Hello,

Our university space laboratory needs a nanosatellite that unfolds a flat truss frame in orbit. The frame is the experiment: later flights will stretch an antenna mesh on it. We fly two a year and assemble them ourselves.

Open, the frame should measure at least 1.2 m at its narrowest, with attachment points in one plane, no more than 450 mm apart. Either of two independent circuits must release it. It should be open within 10 s, anywhere from -30 to 60 °C, and stay open without power. We will reset it many times, with nothing dismantled.

The ejector is fixed. Measured in mm from its centre, M4 release bolts with 90° cones, 7 mm across, sit at (-120.5, 88), (-120.5, -85), (120.5, -88) and (120.5, 85). Two cones without bolts, on 10 mm arms from outside, sit at (-24, -120.5) and (24, 120.5). Pushers at (-103, -103) and (103, 103) have 3 mm of stroke; the electrics must be dead until they let go. You have 450 mm in x, 350 mm in y, 380 mm above the seats and 250 mm below them. The mass limit is 12 kg. Launch gives 24 g in any direction and 0.04 g²/Hz of random vibration.

In orbit we need 40 mN of thrust both ways along y, with the propellant at 20 °C, without turning the satellite, and 15 m/s in all. Propellant lines that open to the outside need two barriers. Attitude must be held without spending propellant. Ground passes take 10 W at 7.4 V. We supply two S-band transponders and a dual-frequency navigation receiver.

The hardware budget is €150,000 a satellite, with no tooling charges. Our workshop and its suppliers cover sheet metal, printing in plastic and metal, casting, composites, CNC machining, moulding, special welding, springs, coatings and circuit boards.

Regards,
Space structures group

The designer's answer:

**A wide frame from a narrow bundle**

The frame sets everything else, so I start there. It must be at least 1.2 m at its narrowest, with points no more than 450 mm apart. A square grid needs diagonals to hold its shape; a triangular lattice is stiff in its plane as it stands. One ring of nodes round a centre, at 450 mm, gives only 780 mm over the flats. Two rings need a pitch of 1,200/(2√3) = 346 mm or more. I take 400 mm: 19 nodes, 42 struts, 1,386 mm over the flats and 1,600 mm over the corners.

The ejector's seats lie 120.5 mm out. With feet 9 mm wide under the rim, that gives a base 250 mm square. The open frame lies 36 mm below the base, so half a strut cannot fold towards the body. The struts fold away from it, into the 250 mm below the seats.

Each strut breaks in the middle. With one pin, two 20 mm tubes can only lie side by side if the pin stands at the tube's surface, and its knuckles then stick out. I use two pins, 14 mm apart in a short link and only 3.25 mm above the tube's axis. Folded, the two tubes are 20.5 mm apart on centres, with 0.5 mm between them. Six tubes hang round an inner node with their axes 21 mm from its own, so neighbours clear by 1 mm. The node pitch shrinks to 2 × (19 + 2 + 3.25 + 7) = 62.5 mm, and the bundle is 262 mm over its corner nodes. The links end 38 + 174 + 10.5 = 222.5 mm below the base, which is 214.5 mm below the seats.

**Making 42 struts open together**

A motor with cables could pull the frame open, but it needs guides at every joint and power until the frame is open. Slotted carbon tubes that bend like tape springs have fewer pieces, but nothing keeps their two halves at one angle. I put a music-wire torsion spring at each middle pin, 84 in all. A 0.6 mm wire in five turns of 10 mm has a rate of 206,000 × 0.6⁴/(64 × 10 × 5) = 8.3 N mm/rad. Wound 115° when open and 205° when folded, it gives 17 and 30 N mm.

The two plugs in each link roll on each other by module 1 teeth, so both halves keep one angle to it. At the roots, a heel on each fitting rides in a slider under the node, as in an umbrella, so all struts of that node move alike. The six corner nodes do without; their neighbours guide them.

No latch is needed. When the plugs butt on the link's floor, the middle pins stand 5.25 mm past the line of the root pins, and a push along the strut only seats them harder. Thick silicone grease in the pivots damps the opening. I estimate 1.4 s at room temperature.

The tubes are bought carbon-epoxy, 20 × 0.5 mm, bonded over 15 mm spigots. Nodes, fittings, plugs and links are 7075, machined from bar and plate. At two satellites a year the most numerous machined piece reaches 132 a year. That pays for jigs but not for dies, and the budget allows no tooling anyway.

**Holding still at 24 g, then letting go**

The frame weighs about 2.8 kg, so 24 g puts 2.8 × 24 × 9.81 = 660 N on it, some 90 mm below its centre joint: about 60 N m. Six M4 screws into the pedestal's columns can carry that: the worst is pulled with 2 × 60/(6 × 0.0215) = 930 N, and even soft A2-50 steel yields only at 1,840 N. But the outer nodes would still swing on their pivots. So as the frame folds, each four-way node slides onto a 3 mm pin under the base. I estimate up to 390 N on one seat. With 4.2 mm of pin standing out and the load at its tip, the bending stress is 390 × 4.2/2.65 = 620 MPa, so these pins are hardened.

One Vectran cord, 1 mm thick, ties the bundle with an upper turn at the nodes and a lower one at the hinges. The lower turn alone would let the struts lean by the play in their pivots. At each end the cord passes a cutter, where two springs draw a hot nichrome wire through it. Either cut is meant to free everything. To reset, we thread a new cord from outside and wind its two spools with a spanner.

**Thrust through the centre of mass**

The tank fills the middle of the body, with a valve and a nozzle at each end. Compressed gas would need a heavier tank for the same push, so I store ammonia as a liquid. Its vapour reaches 26 bar at 60 °C. The titanium wall then carries 2.6 × 43.5/1.5 = 75 MPa. The flatter heads are 3.5 mm thick and carry more, an estimated 135 MPa. The tank holds 0.6 litre, enough for 0.30 kg with room to expand. With a thrust coefficient of 1.7, a 0.22 mm orifice at 0.86 MPa gives 1.7 × 0.86 × 0.038 = 0.056 N.

The open frame pulls the centre of mass down to about 86 mm above the base, while the tank's axis is at 116 mm. Lowering the tank would push it into the battery. I lean each jet 13° instead: over 129 mm that shifts the thrust line by 30 mm.

A flywheel of about 0.11 N m s at 6,000 rpm steadies the satellite, and three torque rods, square to each other, turn it and unload the wheel. No propellant goes into attitude.

**Body, wiring and build**

Base, walls, decks and lid are pocket-milled 6061. The walls are 8 mm deep with 2 mm skins, and bays that carry nothing are cut right through. A folded sheet box would be cheaper, but it gives the solar panels and the node seats no stiff, tapped ribs. The battery stands on the base. Above it, two sets of four pillars carry the propulsion deck, the upper deck and three electronics trays. This stack is wired while all sides are open, then the walls close round it. Leads climb through windows along two sides of the decks; only the cutters' leads go outside.

Six 18650 cells store 6 × 3.7 × 2.6 = 58 Wh. A pull pin and two separation switches each cut off both battery and panels. Valves, sensors, motor, bearings, cells and patch antennas are bought; the rod antennas are turned from brass. Your two transponders and the receiver stand on the upper deck, in cases I assumed to be 48 × 48 × 12 and 48 × 44 × 11 mm; please confirm these sizes.

The frame is assembled flat: struts bonded in a length jig, laid into their nodes and pinned. It is then bolted to the pedestal, folded and tied.

**Check against the brief**

The model that follows still lacks three changes named below, the second release circuit, the lighter body and separation switches with a longer travel, and all three hold up its release.

- Frame: met in size, with 1,386 mm at the narrowest and nodes 400 mm apart in one plane. Attachment: met. The other holes in the inner nodes serve only a spanner and the pedestal, so each of the 19 has an M3 hole, 6 mm deep, in the middle of its top face. The hinges' teeth stand 3.6 mm above these faces, so a mesh needs spacers at least 4 mm high. Under the body it also needs twelve openings, as the pedestal's six columns and the posts of the six node seats pass through its plane.
- Release by either circuit: missed. Each cutter has its own converter and switch, but both depend on one power board and one battery. The second needs its own board, cells that can fire the wire at -30 °C, and contacts of its own in the pull pin and both separation switches. Which cells give 3 A for 5 s in that cold, where they sit and what commands them have to be worked out. Still to be tested: the cord must run out of two and a half turns from a single cut. Open within 10 s: to be tested, above all at -30 °C, where the grease is stiffest.
- Stays open without power: met, by springs and stops past centre.
- Reset with nothing dismantled: met by layout. How many firings a burn wire lasts is to be tested.
- Ejector seats and pushers: met in place, with six 90° cones, 7 mm across, at your coordinates and a switch over each pusher. Room: met, with 384 mm of 450 in x over the antennas, 300 of 350 in y, 340 of 380 above the seats and 214.5 of 250 below.
- Mass: missed. My sum is 13.0 kg against 12 kg. The frame takes 2.8 kg of it, the body with its equipment 10.2 kg. Base, walls, decks and panel boards must lose 1.0 kg, whatever the second release circuit adds, and a reserve for the error of my sum. How thin they can go at 24 g has to be worked out, and the jets' lean anew.
- 24 g and 0.04 g²/Hz: to be tested. I expect the bundle's first mode at only 30 to 40 Hz, with the hinges swaying about 6 mm.
- Thrust: to be tested; on paper it is 54 mN along y at 20 °C, and a colder tank gives less. Boiling the ammonia takes some 70 W and each heater gives 10 W, so the heated sieve allows only burns of 5 s, about 40 s apart on a full battery. Whether that suits your manoeuvres is yours to say. Total of 15 m/s: to be tested; at an assumed 900 m/s exhaust, 0.30 × 900 × cos 13°/13 = 20 m/s along y.
- Two barriers: met for the thruster lines (two seats in series) and the fill line (valve and sealed cap). Met for the two relief ports, which vent into the body: a single burst disc would be only one barrier, so each port has two in series, in one bought holder 30 mm long, with a pressure sensor between the two: if 26 bar leaks in there, the first disc, rated at 36 bar, holds until 62 bar, and the heads then carry an estimated 135 × 62/26 = 322 MPa, where grade 2 titanium may yield at 275 MPa. So we read both sensors after filling, and drain the tank if either shows pressure. A leak that starts on the ejector, with the electrics dead, stays unseen until orbit. Launch safety must still accept that, and the venting; if it refuses the first, the heads must become thicker; if the second, the relief ports need pipes to the outside.
- Attitude: to be tested in orbit conditions. Before release, the torques of drag, sunlight and gravity on the open frame have to be worked out for your orbit, and compared with the torque rods'.
- 10 W passes: to be tested. I estimate 9.2 W from the panels over an orbit; the battery covers the peaks.
- Dead until ejected: not shown. The switches cut off battery and panels, but their plungers travel 3 mm, just the pushers' stroke, so the contacts may close before the pushers let go. They need a longer travel, with the closing point beyond that stroke.
- Budget: not costed; bought units and machined pieces have to be priced before release. Passive springs, repeated pieces, bought tube and machining without dies serve it.

One weakness remains in the linkage. Part-open, the frame can dome a little, because nothing ties one node's slider to the next. The stops take that out at the end.

design.py (build123d, millimetres) builds the pieces and their assembly, and ends with product, the parts list, where each made piece names the folder of its shop programs. Its other words: bodies: what moves as one, the first standing still; joins: how the copies of a body hold; joints: a tree, each at 0 in the pose drawn; stops: copies that meet at the end of a range; loops: pins that close a linkage; couples: gears, screws, belts and cables; springs: their two ends; cables: drawn only; order: each copy with the way it comes from, and how far; show: about six seconds of the product at work; stands: false if it is held, hung or bolted down; mounted: what a wall, door or bench holds; yearly: how many are made in a year; spec: the ratings, loads, sizes and flows of such a product; drives: what moves each axis. Part 1 of 4:

FILE: design.py
"""Nanosatellite, a 250 mm cube, with a spring-deployed hexagonal truss of 19 nodes and 42 struts."""

import math

from build123d import *


# ---- Screws and holes
CLEAR = {2: 2.2, 3: 3.4, 4: 4.5}
COARSE = {2: 0.4, 3: 0.5, 4: 0.7}
SUNK_D, SOCKET_D, TAP_DEPTH = 6.8, 6, 9  # countersink, counterbore and blind depth for M3
PORT_D, PORT_PITCH, PORT_DEPTH, PORT_STUD = 8, 0.75, 7.5, 5  # M8x0.75 fluid and switch ports
JACK_D, JACK_PITCH, JACK_HOLE = 6, 0.5, 10  # M6x0.5 bulkhead fittings, and their holes in the solar panels
SMA_D, SMA_PITCH, SMA_HOLE = 6.35, 0.706, 6.5  # SMA bulkhead: 1/4-36 UNS in a plain hole
JACK_NUT, PORT_NUT, SMA_NUT = (8, 2.5), (10, 2), (8, 1.8)  # thin nuts that lock the fittings: across flats, height
LEAD, DRILL_POINT = 0.4, 118  # lead-in chamfer; angle at a blind hole's floor
RELIEF, RELIEF_W = 1.6, 1.2  # a thread's relief: what it takes off the diameter, in pitches, and its width

# ---- Truss
RINGS, PITCH, TRUSS_Z, FOLD = 2, 400, 12.5, 90
TUBE_D, TUBE_BORE = 20, 19
ROOT_R, ROOT_DOWN = 19, 2  # root pin from the node's centre, and below the tube's axis
HALF = PITCH / 2 - ROOT_R  # root pin to the middle of the strut
PIN_D, PIN_FIT, PIN_RUN = 3, 2.99, 3.05  # ISO 2338 m6 pins, pressed into forks and links
SPIGOT_D, SPIGOT_BORE, SPIGOT_L, COLLAR = 18.8, 17, 15, 2  # bonded into the tube
TONGUE_W, TONGUE_R, SHOULDER, NOTCH_R = 5.8, 3, 15.5, 1.6
HOOD_Z, HOOD_FILLET, HOOD_EDGE = 7.5, 2.6, 0.8  # the fitting's hood butts on the end of the fork, and stops the strut in the plane; the tie bears on its round edges
HEEL, NOSE_D, NECK_FILLET = 4, 4, 1.05  # the heel's nose rides in the slider's groove
DROP = 36  # truss plane to the underside of the body

# ---- Nodes. Heights count from the root pins.
NODE_TOP, NODE_BOTTOM, HUB_R, HUB_FILLET, CROTCH_R = 9.5, -3.5, 17, 2.1, 4
MESH_TAP = 6  # depth of the M3 hole in the middle of each node's top, which takes the mesh
FORK_W, FORK_GAP, FORK_R, FORK_ROOT, FORK_FILLET = 12, 6, 23, 14.5, 2.5
FLANGE_T, GROOVE_W, CAP_T, CAP_HUB, SLIDER_D, SLIDER_BORE, SLIDER_L = 1.5, 4.06, 2, 18, 30.4, 10, 9.5
CAP_THREAD, CAP_PITCH, SPANNER_D, SPANNER_R = 14, 0.75, 2, 11  # one pin spanner turns the cap, another holds the slider through the plate
SLIDER_Z = GROOVE_W / 2 + FLANGE_T - HEEL  # its top, with the struts in the plane
CUP_BORE, CUP_CEILING, POST_D, POST_END = 31, 7.7, 9.9, -10
# A wire ring in the post opens into a cone in the slider and draws it down with 4 N, which holds the node's struts on their stops. It stays inside the slider over all of its travel
RING_WIRE, RING_R, RING_FREE_R, RING_ANGLE, RING_GROOVE = 0.6, 4.85, 5.05, 330, (8.7, 0.7)
DETENT_L, DETENT_ANGLE = 1, 30
RING_Z = SLIDER_Z - DETENT_L + (RING_WIRE / 2 - (SLIDER_BORE / 2 - RING_R) * math.cos(math.radians(DETENT_ANGLE))) / math.sin(math.radians(DETENT_ANGLE))
RIM_SLIDER_L, RIM_SLIDER_HUB, RIM_SLIDER_ARM, RIM_SLIDER_BORE, RIM_GROOVE_D = 8, 9, 5.6, 6, 22  # in the four-way nodes
RIM_POST_D, RIM_POST_END, RIM_CUP_BORE, RIM_CUP_MOUTH = 5.9, -8.5, 15.2, 12
CENTRE_RIM_Z, COLUMN_D, COLUMN_PCD, COLUMN_TAP = 4, 8.5, 43, 11  # six columns stand on the centre node's rim, between its forks
PEDESTAL_D, PEDESTAL_FLANGE, PEDESTAL_CORNER, PEDESTAL_T, PEDESTAL_PILOT, PEDESTAL_PCD = 20, 58, 8, 4, 1.5, 66

# ---- Middle hinge: two plugs turn on two pins in a link, and roll on each other by their teeth. Sizes count from a plug's pin.
MODULE, TEETH, PRESSURE_ANGLE, ADDENDUM, BACKLASH, GEAR_GAPS, GEAR_W = 1, 14, 20, 0.8, 0.1, 6, 4  # stub teeth
KNEE_R, KNEE_UP = MODULE * TEETH / 2, 3.25  # pin from the middle of the strut, and above the tube's axis
HEAD_L, HEAD_W, HEAD_TOP, HEAD_BOTTOM, ARBOR_D, LEDGE_R = 9, 11.8, 6.5, -6, 8.4, 1.3
LINK_END, LINK_W, LINK_GAP, LINK_TOP, LINK_FLOOR, LINK_BOTTOM, LINK_CORNER, LINK_BEVEL = 5, 16, 12, 3.5, -8.1, -10.5, 5, 1.5  # the plugs butt on the ends of its floor
WIRE, COIL_R, COIL_TURNS, COIL_PITCH, LEG, LEG_ANGLE, PRELOAD = 0.6, 5, 5, 0.61, 7.5, 27, 115  # music wire: 17 N mm open, 30 folded at 0.62 of its strength
COIL_WRAP, COIL_Y = 360 * COIL_TURNS - LEG_ANGLE, (GEAR_W + LINK_GAP) / 4
COIL_L = COIL_WRAP / 360 * COIL_PITCH
LINK_L, TUBE_L = 2 * (KNEE_R + LINK_END), HALF - SHOULDER - KNEE_R - HEAD_L - 2 * COLLAR

# ---- Launch lock: the folded truss slides its four-way nodes onto the pins of six seats under the base, and a turn of the tie right under the nodes keeps them there
STOWED = 2 * (ROOT_R + ROOT_DOWN + KNEE_UP + KNEE_R)  # node pitch
CROTCH_AT = FORK_W + 2 * CROTCH_R  # node's centre to the centre of the round between two forks
CATCH_L, CATCH_HOLE, CATCH_DEPTH, CATCH_Z, CATCH_PLAY = 12, 3.2, 5, 4, 0.1
NODE_SEAT, NODE_SEAT_R, NODE_SEAT_FOOT, NODE_SEAT_PILOT, NODE_SEAT_TIP = (32, 12), 2.6, 4, 1, 4.5
CORD_D, SPOOL_AT, SPOOL_BOSS = 1, (96, -97), (10, 13)
SPOOL_D, SPOOL_L, SPOOL_CORE, SPOOL_GROOVE, SPOOL_FLATS = 14, 9, 8, (1, 4.5), 12

# ---- Body. Heights count from the underside of the base; on a wall, u runs to the right and v up.
EDGE, BASE_H, WALL_TOP, LID_T, WALL_T = 250, 16, 259, 6, 8
OUT, IN = EDGE / 2, EDGE / 2 - WALL_T
SEAM = OUT - 4.5  # line of the edge screws
SKIN, FRAME, POCKET_R = 2, 12, 5.5
GRID, GRID_RIB, BASE_FLOOR = 57, 8, 3  # ribs of base, decks and lid
LEDGE_H, LEDGE_PLAY = 1.5, 0.1  # the walls stand against a ledge on the base
PILLAR_FLATS, PILLAR_STUD, PILLAR_TAP = 8, 8, 15  # four pillars carry the decks where their ribs cross
WALL_RIB, WALL_RIBS_U = 6, (-36, 36)
DECK_T, DECK_SKIN, DECK_TOPS, DECK_PLAY = 6, 2.5, (66, 179), 0.2
DECK_SCREWS_V = tuple(z - DECK_T / 2 for z in DECK_TOPS)
WALL_RIBS_V = (DECK_SCREWS_V[0], 130, DECK_SCREWS_V[1], 212)
HARNESS_WINDOW, HARNESS_AT = (14, 38), (97, 28.5)
EDGE_SCREWS_V, BASE_SCREWS_U, LID_SCREWS_U, BASE_SINK = (30, 96, 162, 228), (-104, -70, 70, 104), (-80, 0, 80), 10
RIM_SCREWS_U, RIM_SCREWS_V = ((-44, 20), (-88, 112)), 9  # front and back, left and right
CORNER_U, CORNER_V, CORNER_R, LID_CUT, LID_BEVEL = 103, 242, 3, 28, 1
DISC_D, DISC_T, DISC_AT, BRACKET_D, BRACKET_T, BRACKET_SCREW = 44, 10, 128, 42, 10, 15
DISC_SCREWS = [(12 * math.cos(math.radians(a)), 12 * math.sin(math.radians(a))) for a in (150, 225, 300)]
BRACKET_SCREWS = [(BRACKET_SCREW, DISC_AT - SEAM), (DISC_AT - SEAM, BRACKET_SCREW)]
LUGS_U, LUG_L, LUG_H, LUG_W, LUG_T, LUG_CORNER, LUG_SCREW = (44, 31), 46, 22, 9, 5, 1, 18
LUG_BLOCK, LUG_STEP, LUG_EYE, LUG_EYE_AT = 26, 11, 6, (6, -14)
FEET_U, FOOT_L, FOOT_H, FOOT_SCREW = ((-24,), (-88, 85)), 42, 8, 9.5
FOOT_BOLT, FOOT_CONE = 4, 7  # M4 and a 90 degree seat for the ejector's release bolts and shear cones

# ---- Solar panels
BOARD_T, PANEL_HALF, PANEL_BOTTOM, PANEL_NOTCH, TOP_HALF, TOP_CUT = 1.6, 114, 17, 1.5, 116, 22
PANEL_SCREWS = [(u, v) for u in (-96, -37, 37, 96) for v in (20.5, 255.5)]
FRONT_SCREWS, SIDE_SCREWS = PANEL_SCREWS + [(0, 137), (16, 207)], PANEL_SCREWS + [(-12, 106), (24, 103), (31, 195), (107, 195)]
TOP_SCREWS = [(-108, -18), (-15, 21), (100, 9), (0, -112.5), (0, 112.5), (82, 88), (80, -82), (-68, 104), (-108, -75)]
WALL_PLUG_AT, TOP_PLUG_AT = (-72, 194), (-87, 28)  # the panels' diodes and plugs, on their backs
CELL_W, CELL_T, CELL_CROP = 40, 0.5, 1.5
STRINGS = {"Solar cell": (20, 1), "Cell string": (61, 3), "Wide cell string": (69, 3), "Long cell string": (82, 4)}  # length, cells
ANTENNA_U, ANTENNA_V, ANTENNA_TOP = 93, 160, 96
FRONT_ROWS = (109, 150, 191)
FRONT_CELLS = [("Cell string", *at) for at in (
    (-88, 57, 0), (-47, 57, 0), *((-57.5, v, 90) for v in FRONT_ROWS), (-56, 232.5, 90), (0, 172.5, 0), (0, 57, 0),
    (56, 47, 90), (47, 98.5, 0), (88, 98.5, 0), (47, 160.5, 0), (88, 160.5, 0), (47, 222.5, 0), (88, 222.5, 0))] + [("Solar cell", -101, v, 90) for v in FRONT_ROWS]
SIDE_CELLS = [  # the strings are laid round the antennas
    ("Wide cell string", -88, 58.5, 0), ("Wide cell string", -47, 61, 0), ("Cell string", -88, 124, 0), ("Long cell string", -47, 139.5, 0),
    ("Long cell string", -88, 208, 0), ("Wide cell string", -47, 218, 0), ("Cell string", 5, 232.5, 90), ("Cell string", 69, 232.5, 90),
    ("Cell string", 47, 57, 0), ("Cell string", 88, 57, 0), ("Solar cell", 4, 201, 0), ("Cell string", 0, 158.5, 0), ("Cell string", 0, 57, 0),
    ("Cell string", 47, 149.5, 0), ("Solar cell", 88, 123.5, 0), ("Solar cell", 88, 144, 0), ("Solar cell", 88, 176, 0)]
TOP_CELLS = [("Cell string", *at) for at in (
    (-83, 8.5, 90), (-83, 49.5, 90), (-21, 47.5, 90), (-21, 88.5, 90), (41, 47.5, 90), (41, 88.5, 90), (93, 43.5, 0),
    (93, -43.5, 0), (41, -47.5, 90), (41, -88.5, 90), (-21, -47.5, 90), (-21, -88.5, 90), (34, 0, 90))]

# ---- Fittings on the outside
ROD_D, ROD_L, ROD_STUD, STUB_BASE_D, STUB_BASE_H, JACK_L = 6, 59, 5, 9, 8, 9
WHIP_D, WHIP_FOOT_D, WHIP_FOOT_H = 3, 5, 3
SUN_AT, SUN_BASE, SUN_LENS, SUN_SCREW = (-92, -35), (32, 11), (16, 20), 9
PATCH_AT, PATCH, PATCH_SCREW = (-77, -81), (44, 44, 5.5), 10
FEED_HOLE = 6
VENT_AT, VENT_D = (12, 234), 2.8
DIODE_WALL, DIODE_TOP, PULL_PLUG_AT, FILL_AT = (0, 227), (-12, 10), (0, 103), (68, 103)
TEST_AT, TEST_SHELL, TEST_FLANGE, TEST_SCREW, TEST_SHELL_H = (69, 195), (38.4, 7.9), (53, 12.5), 47.04 / 2, 6.2  # 25-way D-sub, IEC 60807-3
TEST_CONTACTS, TEST_CUTOUT, TEST_WINDOW = (2.77, 2.84), (42.5, 11.4), (55, 13)  # the standard's pitches and rear-mounting cut-out
TEST_THREAD, TEST_HOLE, TEST_POST = (2.84, 0.635), 3.1, (4.75, 4.3, 4.8)  # jack posts 4-40 UNC: across flats, height, stud
SWITCH_AT, SWITCH_TRAVEL, CUTTER_AT, CUTTER_HOLE_AT = (-103, -103), 3, (GRID, -95), (76, -70)

# ---- Burn-wire cutter
SADDLE, SADDLE_SCREW, CUTTER_SPAN, CUTTER_AXIS, CUTTER_STROKE = (24, 14, 11.5), 3.5, 15, 7.5, 5
CUTTER_ROD_D, CUTTER_GUIDE_D, CUTTER_SPRING, CUTTER_TIP, YOKE = 2.95, 4, (5.4, 0.5, 12, 16), 6, (22, 5, 7)
CLIP_GROOVE, CLIP_D, CLIP_T, BURN_WIRE_D, BURN_WIRE_HOLE = 2.3, 6, 0.6, 0.35, 0.4
NOSE_W, NOSE_END, NOSE_SLOT, NOSE_GAP, CORD_HOLE, CORD_MOUTH, CORD_AHEAD = 5.4, -17.5, 3, 2.5, 1.5, 2.7, 3
GROMMET_BORE, GROMMET_D, GROMMET_LIP, CUTTER_HOLE = 6.4, 14, 1.5, 10
BALLAST, BALLAST_AT, BALLAST_TAG = (15, 10, 4.5), (92, -70), 4  # sets the wire's current, and sheds its heat into the base

# ---- Propulsion: 0.30 kg of ammonia in a tank of 0.6 litre, which it fills to 92% at 60 C
THRUST_Z, TANK_R, TANK_WALL, TANK_HEAD, TANK_STRAIGHT, TANK_KNUCKLE = 116, 45, 1.5, 3.5, 34.5, 24
BOSS_R, BOSS_END, BOSS_SEAT, SEAT_D, PASSAGE = 13, 81, 10.8, 14, 3
BOSS_NECK, BOSS_NECK_R = 4, 1  # the boss ends in a neck as wide as a port's seat, which keeps the sieve's heat from the tank
FILTER_L, VALVE_D, UNION_L, PIPE_D, PIPE_WALL, PIPE_BEND_R, PIPE_JOG, PIPE_GRIP, FILL_L = 10, 19, 14, 4, 0.5, 16, 30, 8, 24
VALVE_L, FILL_STEM = IN - BOSS_END - FILTER_L, PORT_NUT[1] + PORT_STUD
FILTER_D, VAPORISER, BURST_L = 30, (32, 8), 30  # the heated sieve boils off any liquid for a burn of 5 s, and is hot again in about 40 s on a full battery
NOZZLE_STEM, NOZZLE_D, NOZZLE_BACK, NOZZLE_RIM, NOZZLE_TIP, NOZZLE_FLAT, THROAT, CHAMBER = 12, 26, 2, 4, 9, 9, 0.5, 2.5
CHAMBER_END, THROAT_L, EXIT_L, EXIT_ANGLE = 3.5, 1.5, 5, 30
NOZZLE_CANT = 13  # the jets lean so that their thrust passes through the centre of mass of body and open truss, 86 above the base
NOZZLE_FLATS = 24  # for a spanner; upright when the nozzle is tight
FILL_CAP_D, FILL_CAP_L, FILL_CAP_FLATS, CAP_SEAL = 14, 10, (12, 5), (7, 3)  # the seal is squeezed by 17% on the fill valve's mouth
CRADLE_Y, CRADLE_T, CRADLE_HALF, CRADLE_FOOT, STRAP_SCREW, STRAP_T, STRAP_EAR, STRAP_GAP = 20, 10, 59, 38, 54, 4, 6, 0.2
VALVE_BOARD, VALVE_BOARD_SCREW, SPACER_L = (124, 60), (GRID, 24), 4

# ---- Momentum wheel: 0.1 N m s at 6000 rpm
WHEEL_X, WHEEL_CASE, WHEEL_CASE_H, WHEEL_ROOM, WHEEL_FLOOR, WHEEL_SCREW, WHEEL_FOOT, WHEEL_FOOT_Z = 62, 76, 24, 68, 3, 30, 26, 8
WHEEL_COVER_T, WHEEL_PILOT, WHEEL_LEAD_AT = 6, 1.5, (0, 15.5)
BEARING_BORE, BEARING_D, BEARING_W, BEARING_INNER, BEARING_RELIEF, BEARING_Z = 5, 13, 4, 7.6, 10.5, (11, 23)  # 695
BEARING_SEAT = BEARING_D + 0.03  # the wave spring sets the preload, then retaining compound fixes the rings
STATOR, ROTOR, MOTOR_Z, MOTOR_L, WAVE_T = (18, 36), (37, 43), 6, 8, 0.6
FLYWHEEL_D, FLYWHEEL_Z, FLYWHEEL_WEB, SHAFT_D, SHAFT_COLLAR, SHAFT_STEP, SHAFT_PLAY = 64, (5, 21), 4, 8, 12, 7, 0.03  # bonded against the collar, then balanced

# ---- Torquers, battery and electronics
CORE_D, CORE_L, WINDING_D, WINDING_L, CLAMP, CLAMP_AXIS, CLAMP_AT = 8, 115, 15, 84, (16, 21, 8), 13, 47
TORQUERS, UPRIGHT_TORQUER = ((0, 95, 0), (-78, 0, 90)), (-85, 85)
CELL_D, CELL_BAY, CELL_L, CELL_PITCH, CELL_Z, CELLS = 18.5, 18.7, 65, 19.6, 14, 6  # 18650, two in series and three abreast
BOX, BOX_ROOM, BOX_FLOOR, BOX_FLANGE, BOX_FEET, BOX_LID_SCREWS, BOX_NOTCH = (135, 81, 26), (121, 76), 2, (102, 4), (GRID, 46), (64, 30), (10, 7)
BOX_WASHER, HEATER_NOTCH_X = (3.2, 8, 2), 44  # polished and on insulating washers, the box loses 0.085 W/K: 3 W keep the cells 35 K above the base
HOLDER, HOLDER_CUT, HOLDER_Y, SHEET_T, TAB_W, TAB_T = (120.6, 24, 10), 5, 22, 2, 8, 0.2
HEATER, PROTECTION, PROTECTION_Z = (100, 16, 4), (30, 14, 3), 18  # the heater's foam, squeezed by 31%, holds it to the cells
TRAY, TRAY_H, TRAY_WALL, TRAY_FLOOR, TRAY_ROOM_R, TRAY_BOSS, TRAY_NOTCH = 124, 20, 3, 2, 22, (8, 4), (68, 6)
STACK_BOARD, STACK_BOARD_R, STACK_SCREW = 112, 19.5, 43
UNIT_AT, UNIT_SCREW, GYRO_AT = 89, 11, (84, -84)
RADIO, RECEIVER, MAGNETOMETER, GYRO = (48, 48, 12), (48, 44, 11), (36, 36, 12), (40, 40, 22)
UNIT_SOCKET, COAX_JACK_D, COAX_AT = (12, 6, 4), 5, 14
# Sockets of the boards: the edge (0 faces -y, then anticlockwise) and the place along it
SOCKETS = {
    "Power board": {"panel 1": (0, -23), "panel 4": (0, 0), "cutter 1": (0, 23), "separation 2": (1, -23), "bus": (1, 0), "panel 3": (1, 23),
                    "cutter 2": (2, 23), "panel 2": (2, 0), "panel 5": (2, -23), "battery": (3, -23), "pull pin": (3, 0), "separation 1": (3, 23),
                    "umbilical": (0, -11.5), "heater": (0, 11.5)},
    "Computer board": {"radio 1": (0, -23), "attitude": (0, 0), "propulsion": (1, -23), "bus": (1, 0), "test 2": (1, 23), "radio 2": (2, -23), "receiver": (2, 23), "test 1": (3, 23)},
    "Attitude board": {"diode 1": (0, -23), "bus": (0, 0), "magnetometer": (0, 23), "gyro": (1, -23), "wheel": (1, 0), "torquer 1": (2, -23), "diode 2": (2, 0), "diode 3": (2, 23),
                       "torquer 3": (3, -23), "torquer 2": (3, 0), "sun": (3, 23)},
    "Propulsion board": {"link": (1, 0), "valve 1": (2, -20), "valve 2": (0, 20), "pressure": (0, -20), "vaporiser 1": (2, 20), "vaporiser 2": (0, -40),
                         "relief 1": (2, 0), "relief 2": (1, -15)}}

UP, DOWN = (Align.CENTER, Align.CENTER, Align.MIN), (Align.CENTER, Align.CENTER, Align.MAX)
FLIP = Rot(180, 0, 0)


def four(x, y):
    return [(sx * x, sy * y) for sx in (-1, 1) for sy in (-1, 1)]


def opposite(x, y):
    return [(x, y), (-x, -y)]


def round_the_rim(front, side):
    """Places on the seam line: those of front on the front and back, those of side on the left and right."""
    return [p for u in front for p in opposite(u, -SEAM)] + [p for u in side for p in opposite(-SEAM, -u)]


def bays(low, high, ribs, width):
    """The spans that ribs leave between two borders."""
    stops = [low, *(rib + side * width / 2 for rib in ribs for side in (-1, 1)), high]
    return list(zip(stops[::2], stops[1::2]))


def pockets(plane, spans):
    with BuildSketch(plane) as sketch:
        for (x0, x1), (y0, y1) in spans:
            with Locations(((x0 + x1) / 2, (y0 + y1) / 2)):
                RectangleRounded(x1 - x0, y1 - y0, POCKET_R)
    return sketch.sketch


def grid(half, row=GRID):
    return [(x, y) for x in bays(FRAME - half, half - FRAME, (-GRID, 0, GRID), GRID_RIB) for y in bays(FRAME - half, half - FRAME, (-row, 0, row), GRID_RIB)]


def bare(spans, fittings):
    """The bays that carry nothing: they are cut right through."""
    return [((x0, x1), (y0, y1)) for (x0, x1), (y0, y1) in spans if not any(x0 < x < x1 and y0 < y < y1 for x, y in fittings)]


def profile(points, plane=Plane.XZ):
    """Half section of a turned piece from (radius, height) corners; a third figure is the radius of the arc that ends there."""
    with BuildSketch(plane) as sketch:
        with BuildLine():
            for a, b in zip(points, points[1:] + points[:1]):
                RadiusArc(a[:2], b[:2], b[2]) if len(b) > 2 else Line(a[:2], b[:2])
        make_face()
    return sketch.sketch


def turned(points):
    with BuildPart() as piece:
        revolve(profile(points), Axis.Z)
    return piece.part


def relief(d, pitch, shoulder, way):
    """The ring that is cut away where a thread, which stands that way along z, meets its shoulder."""
    root, end = (d - RELIEF * pitch) / 2, shoulder + way * RELIEF_W
    return turned([(root, shoulder), (d / 2 + 1, shoulder), (d / 2 + 1, end), (root, end)])


ALONG_X = Plane(origin=(0, 0, 0), x_dir=(0, 1, 0), z_dir=(0, 0, -1))  # half sections about the x axis


# ---------------------------------------------------------------- Truss

def spigot(seat):
    """Outside of a hollow spigot that starts at a tube's seat, from its free end back."""
    end = seat + SPIGOT_L
    return [(SPIGOT_D / 2 - LEAD, end), (SPIGOT_D / 2, end - LEAD), (SPIGOT_D / 2, seat), (TUBE_D / 2, seat)]


def make_strut_tube():
    with BuildPart() as tube:
        with BuildSketch(Plane.YZ):
            Circle(TUBE_D / 2)
            Circle(TUBE_BORE / 2, mode=Mode.SUBTRACT)
        extrude(amount=TUBE_L)
    return tube.part


def socket_section(shoulder):
    """Half section of a collar that starts at a shoulder, with its spigot."""
    outside = spigot(shoulder + COLLAR)
    return [(0, shoulder + COLLAR), (SPIGOT_BORE / 2, shoulder + COLLAR), (SPIGOT_BORE / 2, outside[0][1]), *outside, (TUBE_D / 2, shoulder), (0, shoulder)]


def heel_outline():
    """The nose, and the waist that joins it to the eye: two rounds that touch both."""
    reach, to_eye, to_nose = HEEL * math.sqrt(2), TONGUE_R + NECK_FILLET, NOSE_D / 2 + NECK_FILLET
    along = (to_eye ** 2 - to_nose ** 2 + reach ** 2) / (2 * reach)
    across = math.sqrt(to_eye ** 2 - along ** 2)
    with BuildSketch() as heel:
        Polygon((0, 0), (along, -across), (reach, 0), (along, across), align=None)
        with Locations((along, -across), (along, across)):
            Circle(NECK_FILLET, mode=Mode.SUBTRACT)
        with Locations((reach, 0)):
            Circle(NOSE_D / 2)
    return heel.sketch


def make_fitting(heel):
    """About the tube's axis where it passes over the pin, with the strut along +x."""
    stop, pin = FORK_R - ROOT_R, Plane.XZ.shift_origin((0, 0, -ROOT_DOWN))
    with BuildPart() as fitting:
        with BuildSketch(pin) as tongue:
            Circle(TONGUE_R)
            Rectangle(SHOULDER + COLLAR, 2 * TONGUE_R, align=(Align.MIN, Align.CENTER))
            with Locations((SHOULDER, 0)):
                Rectangle(COLLAR, 2 * (TONGUE_R + COLLAR), align=(Align.MIN, Align.CENTER))
            with Locations((stop, 0)):
                Rectangle(SHOULDER + COLLAR - stop, HOOD_Z, align=(Align.MIN, Align.MIN))
            fillet([v for v in tongue.vertices() if any(math.dist((v.X, v.Y), corner) < 0.001 for corner in ((SHOULDER, -TONGUE_R), (stop, TONGUE_R)))], NOTCH_R)
            if heel:
                add(heel_outline(), rotation=180 + 45)
            Circle(PIN_RUN / 2, mode=Mode.SUBTRACT)
        extrude(amount=TONGUE_W / 2, both=True)
        with BuildSketch(Plane.YZ.offset(stop)) as hood:
            Rectangle(TONGUE_W, HOOD_Z - ROOT_DOWN, align=(Align.CENTER, Align.MIN))
            with Locations((0, HOOD_Z - ROOT_DOWN)):
                Rectangle(TUBE_D, TUBE_D, align=(Align.CENTER, Align.MIN))
            Circle(TUBE_D / 2, mode=Mode.INTERSECT)
            fillet([v for v in hood.vertices() if math.isclose(v.Y, HOOD_Z - ROOT_DOWN) and abs(v.X) < TONGUE_W], HOOD_FILLET)
            fillet([v for v in hood.vertices() if abs(v.X) > FORK_W / 2], HOOD_EDGE)
        extrude(amount=SHOULDER - stop)
        revolve(profile(socket_section(SHOULDER), ALONG_X), Axis.X)
    return fitting.part


def make_root_fitting():
    return make_fitting(heel=True)


def make_corner_fitting():
    return make_fitting(heel=False)


def tooth_gap():
    """The gap on +x between two involute teeth, with a full round root, open beyond the tips."""
    base, pressure = KNEE_R * math.cos(math.radians(PRESSURE_ANGLE)), math.radians(PRESSURE_ANGLE)

    def flank(r):
        roll = math.acos(base / r)
        angle = (math.pi * MODULE + BACKLASH) / (4 * KNEE_R) + math.tan(roll) - roll - math.tan(pressure) + pressure
        return r * math.cos(angle), r * math.sin(angle)

    foot, pitch, tip = map(flank, (base, KNEE_R, KNEE_R + ADDENDUM))
    with BuildSketch() as gap:
        with BuildLine():
            side = ThreePointArc(foot, pitch, tip)
            mouth = Line(tip, side @ 1 + (side % 1) * MODULE)
            Line(mouth @ 1, ((mouth @ 1).X, 0))
            mirror(about=Plane.XZ)
            TangentArc(foot, (foot[0], -foot[1]), tangent=-(side % 0))
        make_face()
    return gap.sketch


def make_plug(first_gap):
    """About the tube's axis where it passes under the pin, with the tube along -x. first_gap: in pitches from the line of the two pins."""
    pin, pitch, ledge = Plane.XZ.shift_origin((0, 0, KNEE_UP)), 360 / TEETH, -COIL_R - WIRE / 2
    with BuildPart() as plug:
        # stop block, with the ledge for the spring's leg
        with BuildSketch(pin) as block:
            with Locations((-LINK_END, ledge)):
                Rectangle(HEAD_L + COLLAR - LINK_END, TUBE_D, align=(Align.MAX, Align.MAX))
            with Locations((-HEAD_L, 0)):
                Rectangle(COLLAR, TUBE_D, align=(Align.MAX, Align.MAX))
            fillet(block.vertices().sort_by_distance((-HEAD_L, ledge))[0], LEDGE_R)
        extrude(amount=HEAD_W / 2, both=True)
        with Locations(Rot(0, 90, 0)):
            Cylinder(TUBE_D / 2, 2 * (HEAD_L + COLLAR), mode=Mode.INTERSECT)
        revolve(profile([(r, -x) for r, x in socket_section(HEAD_L)], ALONG_X), Axis.X)
        # toothed sector
        with BuildSketch(pin) as sector:
            Circle(KNEE_R + ADDENDUM)
            split(bisect_by=Plane.ZX.offset(HEAD_BOTTOM))
            with Locations((0, HEAD_BOTTOM)):
                Rectangle(HEAD_L, HEAD_TOP - HEAD_BOTTOM, align=(Align.MAX, Align.MIN))
            with Locations((-LINK_END, 0)):
                Rectangle(HEAD_L - LINK_END, -LINK_BOTTOM, align=(Align.MAX, Align.MAX))
            fillet(sector.vertices().sort_by_distance((-LINK_END, HEAD_BOTTOM))[0], LEDGE_R)
            with PolarLocations(0, GEAR_GAPS, start_angle=first_gap * pitch, angular_range=GEAR_GAPS * pitch):
                add(tooth_gap(), mode=Mode.SUBTRACT)
        extrude(amount=GEAR_W / 2, both=True)
        # the hub is the spring's arbor
        with Locations(Pos(0, 0, KNEE_UP) * Rot(90, 0, 0)):
            Cylinder(ARBOR_D / 2, HEAD_W)
            Cylinder(PIN_RUN / 2, HEAD_W, mode=Mode.SUBTRACT)
    return plug.part


def make_hinge_plug():
    return make_plug(first_gap=-0.5)


def make_mating_plug():
    return make_plug(first_gap=-1)


def make_hinge_link():
    """About the middle between its pins, which lie along z; it is open toward +y."""
    with BuildPart() as link:
        with BuildSketch() as cheek:
            with Locations((0, LINK_BOTTOM)):
                Rectangle(LINK_L, LINK_TOP - LINK_BOTTOM, align=(Align.CENTER, Align.MIN))
            fillet(cheek.vertices().group_by(Axis.Y)[-1], LINK_CORNER)
            with GridLocations(2 * KNEE_R, 0, 2, 1):
                Circle(PIN_FIT / 2, mode=Mode.SUBTRACT)
        extrude(amount=LINK_W / 2, both=True)
        chamfer(link.edges().filter_by(Axis.X).group_by(Axis.Y)[0], LINK_BEVEL)
        with Locations((0, LINK_FLOOR)):
            Box(LINK_L, LINK_TOP - LINK_FLOOR, LINK_GAP, align=(Align.CENTER, Align.MIN, Align.CENTER), mode=Mode.SUBTRACT)
    return link.part


SPRING_LEGS = [Pos(0, COIL_L / 2, -COIL_R) * Rot(0, -90, 0), Rot(0, LEG_ANGLE, 0) * Pos(0, -COIL_L / 2, -COIL_R) * Rot(0, 90, 0)]  # on the plug's ledge, on the link's floor


def make_torsion_spring():
    """The coils as a plain ring about y, with a leg to each side."""
    with BuildPart() as spring:
        with BuildSketch():
            with Locations((COIL_R, 0)):
                RectangleRounded(WIRE + 0.02, COIL_L + WIRE + 0.02, WIRE / 4)
        revolve(axis=Axis.Y)
        with Locations(*SPRING_LEGS):
            Cylinder(WIRE / 2, LEG, align=UP)
    return spring.part


def node_arms(ways):
    return [Rot(0, 0, 60 * k) for k in range(ways)]


def make_node(ways):
    """A flat plate with a fork every 60 degrees; z = 0 is the plane of the pins. With six forks it has a round hub."""
    with BuildPart() as node:
        with BuildSketch(Plane.XY.offset(NODE_BOTTOM)) as star:
            Circle(HUB_R if ways == 6 else FORK_W / 2)
            with Locations(*node_arms(ways)):
                Rectangle(FORK_R, FORK_W, align=(Align.MIN, Align.CENTER))
            crotches = [v for v in star.vertices() if FORK_W / 2 + 1 < math.hypot(v.X, v.Y) < FORK_R]
            fillet(crotches, HUB_FILLET if ways == 6 else CROTCH_R)
            with Locations(*[arm * Pos(FORK_ROOT, 0) for arm in node_arms(ways)]):
                RectangleRounded(FORK_R, FORK_GAP, NOTCH_R, align=(Align.MIN, Align.CENTER), mode=Mode.SUBTRACT)
        extrude(amount=NODE_TOP - NODE_BOTTOM)
        with Locations(*[arm * Pos(ROOT_R, 0) * Rot(90, 0, 0) for arm in node_arms(ways)]):
            Cylinder(PIN_FIT / 2, FORK_W, mode=Mode.SUBTRACT)
    return node.part


def make_guiding_node(ways, bore, post_d, post_end):
    """Its slider runs on a post in a cup under the plate."""
    with BuildPart() as node:
        add(make_node(ways))
        with BuildSketch(Plane.XY.offset(CUP_CEILING)):
            Circle(bore / 2)
            with Locations(*node_arms(ways)):
                Rectangle(ROOT_R, FORK_GAP, align=(Align.MIN, Align.CENTER))
        extrude(amount=NODE_BOTTOM - CUP_CEILING, mode=Mode.SUBTRACT)
        with Locations((0, 0, CUP_CEILING)):
            Cylinder(post_d / 2, CUP_CEILING - post_end, align=DOWN)
        with Locations((0, 0, NODE_TOP)):
            Hole(3 / 2, MESH_TAP)
        chamfer(node.faces().sort_by(Axis.Z)[0].edges(), LEAD)
    return node.part


def make_six_way_node():
    with BuildPart() as node:
        add(make_guiding_node(6, CUP_BORE, POST_D, POST_END))
        with BuildSketch(Plane.XY.offset(RING_Z + RING_WIRE / 2)):
            Circle(POST_D / 2)
            Circle(RING_GROOVE[0] / 2, mode=Mode.SUBTRACT)
        extrude(amount=-RING_GROOVE[1], mode=Mode.SUBTRACT)
        with Locations((0, 0, NODE_TOP)), PolarLocations(SPANNER_R, 2, start_angle=30):
            Hole(CLEAR[2] / 2)
    return node.part


def make_centre_node():
    """A six-way node with a rim for the pedestal."""
    with BuildPart() as node:
        add(make_six_way_node())
        with BuildSketch(Plane.XY.offset(CENTRE_RIM_Z)) as rim:
            RegularPolygon(FORK_R, 6, major_radius=False, rotation=30)
            fillet(rim.vertices(), FORK_FILLET)
            Circle(HUB_R, mode=Mode.SUBTRACT)
            with Locations(*node_arms(6)):
                Rectangle(FORK_R, FORK_W, align=(Align.MIN, Align.CENTER), mode=Mode.SUBTRACT)
        extrude(amount=NODE_TOP - CENTRE_RIM_Z)
        with Locations((0, 0, NODE_TOP)), PolarLocations(COLUMN_PCD / 2, 6, start_angle=30):
            Hole(CLEAR[4] / 2)
    return node.part


def make_four_way_node():
    """Its cup is open to the outside. The hole between its two inner forks takes the pin of a node seat."""
    with BuildPart() as node:
        add(make_guiding_node(4, RIM_CUP_BORE, RIM_POST_D, RIM_POST_END))
        with Locations((0, -FORK_GAP / 2, CUP_CEILING)):
            Box(RIM_CUP_MOUTH, FORK_W, CUP_CEILING - NODE_BOTTOM, align=(Align.CENTER, Align.MAX, Align.MAX), mode=Mode.SUBTRACT)
        with Locations(Pos(0, CROTCH_AT - CROTCH_R - CATCH_DEPTH, CATCH_Z) * Rot(-90, 0, 0)):
            Cylinder(CATCH_HOLE / 2, CATCH_DEPTH + CROTCH_R, align=UP, mode=Mode.SUBTRACT)
            Cone(0, CATCH_HOLE / 2, CATCH_HOLE / 2 / math.tan(math.radians(DRILL_POINT / 2)), align=DOWN, mode=Mode.SUBTRACT)
    return node.part


def make_three_way_node():
    with BuildPart() as node:
        add(make_node(3))
        with Locations((0, 0, NODE_TOP)):
            Hole(3 / 2, MESH_TAP)
    return node.part


CAP_L = GROOVE_W + CAP_T
SLIDER_OUTSIDE = [(CAP_THREAD / 2 - LEAD, SLIDER_L), (CAP_THREAD / 2, SLIDER_L - LEAD), (CAP_THREAD / 2, FLANGE_T), (SLIDER_D / 2, FLANGE_T), (SLIDER_D / 2, 0)]
CAP_OUTSIDE = [(CAP_HUB / 2 - LEAD, 0), (CAP_HUB / 2, LEAD), (CAP_HUB / 2, GROOVE_W), (SLIDER_D / 2, GROOVE_W), (SLIDER_D / 2, CAP_L - LEAD), (SLIDER_D / 2 - LEAD, CAP_L)]
SLIDER_DETENT = [(SLIDER_BORE / 2 + DETENT_L * math.tan(math.radians(DETENT_ANGLE)), 0), (SLIDER_BORE / 2, DETENT_L)]


def make_slider():
    """Keeps the struts of one node in step: their heels ride between its flange and its cap. It hangs with its flange uppermost."""
    with BuildPart() as slider:
        revolve(profile([*SLIDER_OUTSIDE, *SLIDER_DETENT, (SLIDER_BORE / 2, SLIDER_L)]), Axis.Z)
        add(relief(CAP_THREAD, CAP_PITCH, FLANGE_T, 1), mode=Mode.SUBTRACT)
        with PolarLocations(SPANNER_R, 2, start_angle=-30):
            Hole(SPANNER_D / 2)
    return slider.part


def make_rim_slider():
    """Keeps the four struts of a rim node in step: an arm in each fork has a groove for the heel. z = 0 is its top."""
    with BuildPart() as slider:
        with BuildSketch() as star:
            Circle(RIM_SLIDER_HUB / 2)
            with Locations(*node_arms(4)):
                Rectangle(SLIDER_D, RIM_SLIDER_ARM, align=(Align.MIN, Align.CENTER))
            fillet([v for v in star.vertices() if math.hypot(v.X, v.Y) < RIM_SLIDER_HUB and abs(v.Y) > 1], NOTCH_R)
            Circle(SLIDER_D / 2, mode=Mode.INTERSECT)
            Circle(RIM_SLIDER_BORE / 2, mode=Mode.SUBTRACT)
        extrude(amount=-RIM_SLIDER_L)
        with BuildSketch(Plane.XY.offset(-FLANGE_T)):
            Circle(SLIDER_D)
            Circle(RIM_GROOVE_D / 2, mode=Mode.SUBTRACT)
        extrude(amount=-GROOVE_W, mode=Mode.SUBTRACT)
    return slider.part


def make_slider_ring():
    with BuildPart() as ring:
        with BuildSketch(Plane.XZ):
            with Locations((RING_R, 0)):
                Circle(RING_WIRE / 2)
        revolve(axis=Axis.Z, revolution_arc=RING_ANGLE)
    return ring.part


def make_slider_cap():
    """Its hub lands on the slider's flange, and sets the width of the groove."""
    with BuildPart() as cap:
        revolve(profile([(0, 0), *CAP_OUTSIDE, (0, CAP_L)]), Axis.Z)
        Hole(CAP_THREAD / 2)
        with PolarLocations(SPANNER_R, 2, start_angle=-30):
            Hole(SPANNER_D / 2)
    return cap.part


PIN_PLANE = -DROP - ROOT_DOWN  # of the root pins, from the base
PEDESTAL_END = PIN_PLANE + NODE_TOP
PEDESTAL_PILOT_D = PEDESTAL_D - 0.04


def make_pedestal():
    """z = 0 lies on the base."""
    with BuildPart() as pedestal:
        with BuildSketch():
            RectangleRounded(PEDESTAL_FLANGE, PEDESTAL_FLANGE, PEDESTAL_CORNER, rotation=45)
        extrude(amount=-PEDESTAL_T)
        Cylinder(PEDESTAL_PILOT_D / 2, PEDESTAL_PILOT, align=UP)
        with PolarLocations(COLUMN_PCD / 2, 6, start_angle=30):
            Cylinder(COLUMN_D / 2, -PEDESTAL_END, align=DOWN)
        ends = pedestal.faces().group_by(Axis.Z)
        chamfer(ends[0].edges() + ends[-1].edges(), LEAD)
        with PolarLocations(PEDESTAL_PCD / 2, 4):
            Hole(CLEAR[4] / 2)
        with Locations(Pos(0, 0, PEDESTAL_END) * FLIP), PolarLocations(COLUMN_PCD / 2, 6, start_angle=30):
            Hole(4 / 2, COLUMN_TAP)
    return pedestal.part


# ---------------------------------------------------------------- Launch lock

NODE_SEATS = [Rot(0, 0, 30 + 60 * k) * Pos(STOWED * math.sqrt(3), 0) for k in range(6)]
SEAT_POST_D = 2 * (CROTCH_R - CATCH_PLAY)
CATCH = Pos(-CROTCH_AT - SEAT_POST_D / 2, 0, PIN_PLANE + CATCH_Z) * Rot(0, 90, 0)  # the pin, from the back of the post outward


def node_seat_outline(play=0):
    with BuildSketch() as outline:
        with Locations((-CROTCH_AT / 2, 0)):
            RectangleRounded(NODE_SEAT[0] + play, NODE_SEAT[1] + play, NODE_SEAT_R)
    return outline.sketch


def make_node_seat():
    """About the folded node's axis; z = 0 lies on the base. The node nests on the post, and leaves its pin toward +x. Its pin is hardened, as the node may bear on its tip."""
    with BuildPart() as seat:
        extrude(Plane.XY.offset(-NODE_SEAT_FOOT) * node_seat_outline(), NODE_SEAT_FOOT + NODE_SEAT_PILOT)
        with Locations((-CROTCH_AT, 0)):
            Cylinder(SEAT_POST_D / 2, NODE_SEAT_TIP - PIN_PLANE - CATCH_Z, align=DOWN)
        chamfer(seat.faces().sort_by(Axis.Z)[0].edges(), LEAD)
        Hole(CLEAR[3] / 2)
        with Locations(CATCH):
            Cylinder(PIN_FIT / 2, 2 * CATCH_L, mode=Mode.SUBTRACT)
    return seat.part


SPOOL_EYE = (SPOOL_CORE + SPOOL_D) / 4 - 0.2


def make_tie_spool():
    """z = 0 lies on the base. The cord is knotted behind its eye; a spanner winds it to 80 N, and the screw then clamps the spool."""
    with BuildPart() as spool:
        revolve(profile([(0, 0), (SPOOL_D / 2, 0), (SPOOL_D / 2, SPOOL_GROOVE[0]), (SPOOL_CORE / 2, SPOOL_GROOVE[0]), (SPOOL_CORE / 2, SPOOL_GROOVE[1]), (SPOOL_D / 2, SPOOL_GROOVE[1]), (SPOOL_D / 2, SPOOL_L), (0, SPOOL_L)]), Axis.Z)
        with Locations((0, 0, SPOOL_GROOVE[1] + 1)), GridLocations(0, SPOOL_FLATS + SPOOL_D, 1, 2):
            Box(SPOOL_D, SPOOL_D, SPOOL_L, align=UP, mode=Mode.SUBTRACT)
        Hole(CLEAR[4] / 2)
        with Locations((SPOOL_EYE, 0, SPOOL_GROOVE[1])):
            Cylinder(CORD_HOLE / 2, SPOOL_L, align=UP, mode=Mode.SUBTRACT)
    return spool.part


# ---------------------------------------------------------------- Structure

LUG_SCREWS_U = [(u - LUG_SCREW, u + LUG_SCREW) for u in LUGS_U]
FOOT_SCREWS_U = [[u + side * FOOT_SCREW for u in feet for side in (-1, 1)] for feet in FEET_U]
SADDLE_SCREWS = [p for side in (-1, 1) for p in opposite(CUTTER_AT[0], CUTTER_AT[1] + side * SADDLE_SCREW)]


def wall_frame(k):
    """The outer face of wall k (0 faces -y, 1 faces -x, and on round): u along x, v along y, z outward."""
    return Rot(0, 0, -90 * k) * Pos(0, -OUT, 0) * Rot(90, 0, 0)


def make_base():
    with BuildPart() as base:
        Box(EDGE, EDGE, BASE_H, align=UP)
        chamfer(base.edges().filter_by(Axis.Z), LEAD)
        chamfer(base.faces().sort_by(Axis.Z)[0].edges(), LEAD)
        extrude(pockets(Plane.XY.offset(BASE_FLOOR), grid(OUT, STOWED * math.sqrt(3) / 2)), BASE_H, dir=(0, 0, 1), mode=Mode.SUBTRACT)
        with BuildSketch(Plane.XY.offset(BASE_H)):
            Rectangle(2 * (IN - LEDGE_PLAY), 2 * (IN - LEDGE_PLAY))
            RectangleRounded(EDGE - 2 * FRAME, EDGE - 2 * FRAME, POCKET_R, mode=Mode.SUBTRACT)
        extrude(amount=LEDGE_H)
        with Locations(*opposite(*SPOOL_AT)):
            Cylinder(SPOOL_BOSS[0] / 2, SPOOL_BOSS[1], align=UP)
        with BuildSketch():
            with Locations(*NODE_SEATS):
                add(node_seat_outline(CATCH_PLAY))
        extrude(amount=NODE_SEAT_PILOT, mode=Mode.SUBTRACT)
        with Locations(*[Pos(p) * FLIP for p in round_the_rim(BASE_SCREWS_U, BASE_SCREWS_U)]):
            CounterBoreHole(CLEAR[3] / 2, SOCKET_D / 2, BASE_SINK)
        with Locations(*[Pos(p) * FLIP for p in round_the_rim(*LUG_SCREWS_U) + round_the_rim(*FOOT_SCREWS_U)]):
            Hole(3 / 2, TAP_DEPTH)
        with Locations(*[at * FLIP for at in (*NODE_SEATS, *map(Pos, SADDLE_SCREWS))]):
            Hole(3 / 2, TAP_DEPTH + 2)
        with Locations(*[Pos(p) * FLIP for p in opposite(*SPOOL_AT)]):
            Hole(4 / 2, TAP_DEPTH + 1)
        with Locations(*[(x, y, BASE_H) for x, y in four(*BOX_FEET)]):
            Cylinder(3 / 2, TAP_DEPTH, align=DOWN, mode=Mode.SUBTRACT)
        with Locations(*[(x, y, BASE_H) for x, y in four(GRID, GRID)]):
            Cylinder(4 / 2, TAP_DEPTH + 2, align=DOWN, mode=Mode.SUBTRACT)
        with Locations(*[wall_frame(k) * Pos(u, RIM_SCREWS_V) for k in range(4) for u in RIM_SCREWS_U[k % 2]]):
            Hole(3 / 2, TAP_DEPTH - 1)
        with Locations(FLIP):
            Hole(PEDESTAL_D / 2, PEDESTAL_PILOT + 0.3)
            with PolarLocations(PEDESTAL_PCD / 2, 4):
                Hole(4 / 2, TAP_DEPTH)
        with Locations(*opposite(*SWITCH_AT)):
            Hole(PORT_D / 2)
        with Locations(*opposite(*CUTTER_HOLE_AT)):
            Hole(CUTTER_HOLE / 2)
    return base.part


def wall_outline(half, side, bottom=BASE_H, room=0):
    """A wall or its solar panel, notched at one top corner for the corner antenna."""
    with BuildSketch() as outline:
        with Locations((0, bottom)):
            Rectangle(2 * half, WALL_TOP - bottom, align=(Align.CENTER, Align.MIN))
        with Locations((side * (CORNER_U - room + OUT / 2), CORNER_V - room + OUT / 2)):
            RectangleRounded(OUT, OUT, CORNER_R, mode=Mode.SUBTRACT)
    return outline.sketch


def make_wall(half, side, panel_screws, fittings):
    """A ribbed wall with the holes that all four share; its outer face is z = 0."""
    columns, rows = bays(FRAME - half, half - FRAME, WALL_RIBS_U, WALL_RIB), bays(BASE_H + FRAME, WALL_TOP - FRAME, WALL_RIBS_V, WALL_RIB)
    clear = CORNER_U - WALL_RIB
    spans = [(u, v) for u in columns for v in rows[:-1]] + [((max(u0, -clear), min(u1, clear)), rows[-1]) for u0, u1 in columns]
    with BuildPart() as wall:
        extrude(wall_outline(half, side), WALL_T, dir=(0, 0, -1))
        extrude(pockets(Plane.XY.offset(-SKIN), spans), WALL_T, dir=(0, 0, -1), mode=Mode.SUBTRACT)
        extrude(pockets(Plane.XY, bare(spans, panel_screws + fittings)), SKIN, dir=(0, 0, -1), mode=Mode.SUBTRACT)
        with Locations(*panel_screws):
            Hole(2 / 2)
        top = [(u, WALL_TOP) for u in LID_SCREWS_U] + [(side * (DISC_AT - BRACKET_SCREW), CORNER_V)]
        with Locations(*[Pos(u, v, SEAM - OUT) * Rot(-90, 0, 0) for u, v in top], *[Pos(u, BASE_H, SEAM - OUT) * Rot(90, 0, 0) for u in BASE_SCREWS_U]):
            Cylinder(3 / 2, TAP_DEPTH, align=DOWN, mode=Mode.SUBTRACT)
    return wall.part


EDGE_SCREWS = [(side * SEAM, v) for side in (-1, 1) for v in EDGE_SCREWS_V]
DECK_SCREWS = [(u, v) for v in DECK_SCREWS_V for u in LID_SCREWS_U]
STUBS = [(side * ANTENNA_U, ANTENNA_V) for side in (-1, 1)]
TEST_SCREWS = [(TEST_AT[0] + side * TEST_SCREW, TEST_AT[1]) for side in (-1, 1)]


def make_thruster_wall():
    with BuildPart() as wall:
        add(make_wall(OUT, -1, FRONT_SCREWS, [(0, THRUST_Z), DIODE_WALL]))
        chamfer(wall.faces().sort_by(Axis.Z)[-1].outer_wire().edges(), LEAD)
        with Locations(*EDGE_SCREWS, *DECK_SCREWS):
            CounterSinkHole(CLEAR[3] / 2, SUNK_D / 2, counter_sink_angle=90)
        with Locations((0, THRUST_Z)):
            Hole(NOZZLE_STEM / 2 + 0.5)
        with Locations(DIODE_WALL):
            Hole(JACK_D / 2)
        with Locations(VENT_AT):
            Hole(VENT_D / 2)
    return wall.part


def test_cutout(size):
    with BuildSketch() as cutout:
        with Locations(TEST_AT):
            RectangleRounded(*size, CORNER_R)
    return cutout.sketch

def make_antenna_wall():
    """On the +x side the holes of the fill valve and the pull plug stay open as vents"""
    with BuildPart() as wall:
        add(make_wall(IN, 1, SIDE_SCREWS, [*STUBS, PULL_PLUG_AT, FILL_AT, TEST_AT]))
        extrude(test_cutout(TEST_CUTOUT), SKIN, dir=(0, 0, -1), mode=Mode.SUBTRACT)
        for places, d in ((TEST_SCREWS, TEST_HOLE), (STUBS, SMA_HOLE), ([PULL_PLUG_AT], JACK_D), ([FILL_AT], PORT_D + 1)):
            with Locations(*places):
                Hole(d / 2)
        with Locations(*[Pos(side * IN, v, SEAM - OUT) * Rot(0, 90 * side, 0) for side in (-1, 1) for v in EDGE_SCREWS_V]):
            Cylinder(3 / 2, TAP_DEPTH, align=DOWN, mode=Mode.SUBTRACT)
    return wall.part


def cut_square(half, cut):
    """A square less the two corners at the corner antennas."""
    with BuildSketch() as square:
        Rectangle(2 * half, 2 * half)
        chamfer([v for v in square.vertices() if v.X * v.Y > 0], cut)
    return square.sketch


TOP_JACKS = [*opposite(ANTENNA_TOP, -ANTENNA_TOP), DIODE_TOP]
SUN_SCREWS = [(SUN_AT[0] + side * SUN_SCREW, SUN_AT[1]) for side in (-1, 1)]
PATCH_SCREWS = [(PATCH_AT[0] + side * PATCH_SCREW, PATCH_AT[1]) for side in (-1, 1)]


def make_lid():
    """Its outer face is z = 0."""
    with BuildPart() as lid:
        extrude(cut_square(OUT, LID_CUT), LID_T, dir=(0, 0, -1))
        chamfer(lid.faces().sort_by(Axis.Z)[-1].edges(), LID_BEVEL)
        with BuildSketch(Plane.XY.offset(-LID_T)) as rooms:
            add(pockets(Plane.XY, grid(OUT)))
            add(cut_square(OUT, LID_CUT + FRAME), mode=Mode.INTERSECT)
            fillet([v for v in rooms.vertices() if math.isclose(abs(v.X + v.Y), EDGE - LID_CUT - FRAME, abs_tol=0.001)], POCKET_R)
        extrude(amount=LID_T - SKIN, mode=Mode.SUBTRACT)
        extrude(pockets(Plane.XY, bare(grid(OUT), TOP_SCREWS + TOP_JACKS + [SUN_AT, PATCH_AT])), SKIN, dir=(0, 0, -1), mode=Mode.SUBTRACT)
        for places, d in ((round_the_rim(LID_SCREWS_U, LID_SCREWS_U) + SUN_SCREWS + PATCH_SCREWS, CLEAR[3]), (TOP_SCREWS, 2), (TOP_JACKS[:2], SMA_HOLE), ([DIODE_TOP], JACK_D), ((SUN_AT, PATCH_AT), FEED_HOLE + 0.5)):
            with Locations(*places):
                Hole(d / 2)
    return lid.part


def make_deck(holes):
    """Ribbed below, flat on top (z = 0); it lies on four pillars, and is screwed between the thruster walls. holes: places and their diameter."""
    with BuildPart() as deck:
        Box(2 * (IN - DECK_PLAY), 2 * IN, DECK_T, align=DOWN)
        extrude(pockets(Plane.XY.offset(-DECK_SKIN), grid(IN)), DECK_T, dir=(0, 0, -1), mode=Mode.SUBTRACT)
        with BuildSketch():
            with Locations(*four(*HARNESS_AT)):
                RectangleRounded(*HARNESS_WINDOW, POCKET_R)
        extrude(amount=-DECK_T, mode=Mode.SUBTRACT)
        for places, d in (*holes, (four(GRID, GRID), CLEAR[4]), ([UPRIGHT_TORQUER], CORE_D + 0.1)):
            with Locations(*places):
                Hole(d / 2)
        with Locations(*[Pos(u, side * IN, -DECK_T / 2) * Rot(-90 * side, 0, 0) for side in (-1, 1) for u in LID_SCREWS_U]):
            Cylinder(3 / 2, TAP_DEPTH, align=DOWN, mode=Mode.SUBTRACT)
    return deck.part


def unit_screws(x, y):
    return [(x + dx, y + dy) for dx, dy in opposite(UNIT_SCREW, UNIT_SCREW)]


CLAMP_SCREWS = [(x + side * CLAMP_AT * (not turn), y + side * CLAMP_AT * bool(turn)) for x, y, turn in TORQUERS for side in (-1, 1)]
HEAVY_SCREWS = four(CRADLE_FOOT, CRADLE_Y) + [(WHEEL_X + WHEEL_FOOT_Z, side * WHEEL_FOOT) for side in (-1, 1)]
UPPER_UNIT_SCREWS = [p for at in four(UNIT_AT, UNIT_AT) for p in unit_screws(*at)]


def make_propulsion_deck():
    return make_deck([(HEAVY_SCREWS, CLEAR[4]), (CLAMP_SCREWS + unit_screws(*GYRO_AT), CLEAR[3]), (four(*VALVE_BOARD_SCREW), 3)])


def make_upper_deck():
    return make_deck([(UPPER_UNIT_SCREWS, CLEAR[3])])


PILLARS = {"Lower pillar": (DECK_TOPS[0] - DECK_T - BASE_H, PILLAR_STUD), "Upper pillar": (DECK_TOPS[1] - DECK_T - DECK_TOPS[0], PILLAR_STUD + DECK_T)}  # length, stud


def pillar_stud(length):
    return [(4 / 2 - LEAD, -length), (4 / 2, LEAD - length), (4 / 2, 0)]


def make_pillar(length, stud):
    with BuildPart() as pillar:
        with BuildSketch():
            RegularPolygon(PILLAR_FLATS / 2, 6, major_radius=False)
        extrude(amount=length)
        revolve(profile([(0, -stud), *pillar_stud(stud), (0, 0)]), Axis.Z)
        add(relief(4, COARSE[4], 0, -1), mode=Mode.SUBTRACT)
        with Locations((0, 0, length)):
            Hole(4 / 2, PILLAR_TAP)
    return pillar.part


def make_lower_pillar():
    return make_pillar(*PILLARS["Lower pillar"])


def make_upper_pillar():
    return make_pillar(*PILLARS["Upper pillar"])


def make_corner_bracket():
    with BuildPart() as bracket:
        Cylinder(BRACKET_D / 2, BRACKET_T, align=DOWN)
        with Locations(*BRACKET_SCREWS):
            CounterBoreHole(CLEAR[3] / 2, SOCKET_D / 2, BRACKET_T - 6)
        with Locations(*DISC_SCREWS):
            Hole(3 / 2)
    return bracket.part


def make_tie_lug():
    """A stepped block under the base's rim (y = 0); the tie cord of the folded truss runs through its eye."""
    with BuildPart() as lug:
        with BuildSketch() as outline:
            with Locations((LUG_L / 2, 0)):
                Rectangle(LUG_L, LUG_STEP, align=(Align.MAX, Align.MAX))
                Rectangle(LUG_BLOCK, LUG_H, align=(Align.MAX, Align.MAX))
            corners = [v for v in outline.vertices() if v.Y < -LUG_T]
            inside = min(corners, key=lambda v: math.hypot(v.X, v.Y))
            fillet([v for v in corners if v != inside], LUG_CORNER)
            fillet(outline.vertices().sort_by_distance(inside)[0], HUB_FILLET)
            with Locations(LUG_EYE_AT):
                Circle(LUG_EYE / 2, mode=Mode.SUBTRACT)
        extrude(amount=LUG_W / 2, both=True)
        with Locations(*[Pos(side * LUG_SCREW, -LUG_H) * Rot(90, 0, 0) for side in (-1, 1)]):
            CounterBoreHole(CLEAR[3] / 2, SOCKET_D / 2, LUG_H - LUG_T)
    return lug.part


def make_foot():
    """Seats on a cone of the ejector; z = 0 lies on the base. The four that stand clear of the folded truss take its release bolts, 1.3 kN each at 24 g."""
    with BuildPart() as foot:
        with BuildSketch():
            RectangleRounded(FOOT_L, LUG_W, LUG_CORNER)
        extrude(amount=FOOT_H)
        with Locations((-FOOT_SCREW, 0, FOOT_H), (FOOT_SCREW, 0, FOOT_H)):
            CounterBoreHole(CLEAR[3] / 2, SOCKET_D / 2, FOOT_H / 2)
        with Locations((0, 0, FOOT_H)):
            CounterSinkHole(FOOT_BOLT / 2, FOOT_CONE / 2, counter_sink_angle=90)
    return foot.part


# ---------------------------------------------------------------- Solar panels and antennas

def make_board(outline, holes):
    with BuildPart() as board:
        extrude(outline, BOARD_T, dir=(0, 0, 1))
        for places, d in holes:
            with Locations(*places):
                Hole(d / 2)
    return board.part


def make_front_panel():
    return make_board(wall_outline(PANEL_HALF, -1, PANEL_BOTTOM, PANEL_NOTCH), [(FRONT_SCREWS, CLEAR[2]), ([DIODE_WALL], JACK_HOLE), ([VENT_AT], VENT_D), ([(0, THRUST_Z)], NOZZLE_STEM + 2)])


def make_side_panel():
    with BuildSketch() as outline:
        add(wall_outline(PANEL_HALF, 1, PANEL_BOTTOM, PANEL_NOTCH))
        add(test_cutout(TEST_WINDOW), mode=Mode.SUBTRACT)
    return make_board(outline.sketch, [(SIDE_SCREWS, CLEAR[2]), ([*STUBS, PULL_PLUG_AT], JACK_HOLE), ([FILL_AT], FILL_CAP_D + 2)])


def make_top_panel():
    return make_board(cut_square(TOP_HALF, TOP_CUT), [(TOP_SCREWS, CLEAR[2]), (SUN_SCREWS + PATCH_SCREWS, CLEAR[3]), (TOP_JACKS, JACK_HOLE), ((SUN_AT, PATCH_AT), FEED_HOLE + 0.5)])


def make_cells(name):
    """Triple-junction cells with cropped corners, joined in series under one cover glass; both contacts lie on the back."""
    length, count = STRINGS[name]
    with BuildPart() as string:
        with BuildSketch() as cells:
            Rectangle(CELL_W, length)
            with GridLocations(CELL_W, length / count, 2, count + 1):
                RegularPolygon(CELL_CROP, 4, mode=Mode.SUBTRACT)
        extrude(amount=CELL_T)
        if count > 1:
            with Locations((0, 0, CELL_T)), GridLocations(0, length / count, 1, count - 1):
                Box(CELL_W, 0.5, CELL_T / 2, align=DOWN, mode=Mode.SUBTRACT)
    return string.part


def make_slab(length, width, thickness):
    with BuildPart() as slab:
        Box(length, width, thickness, align=UP)
    return slab.part
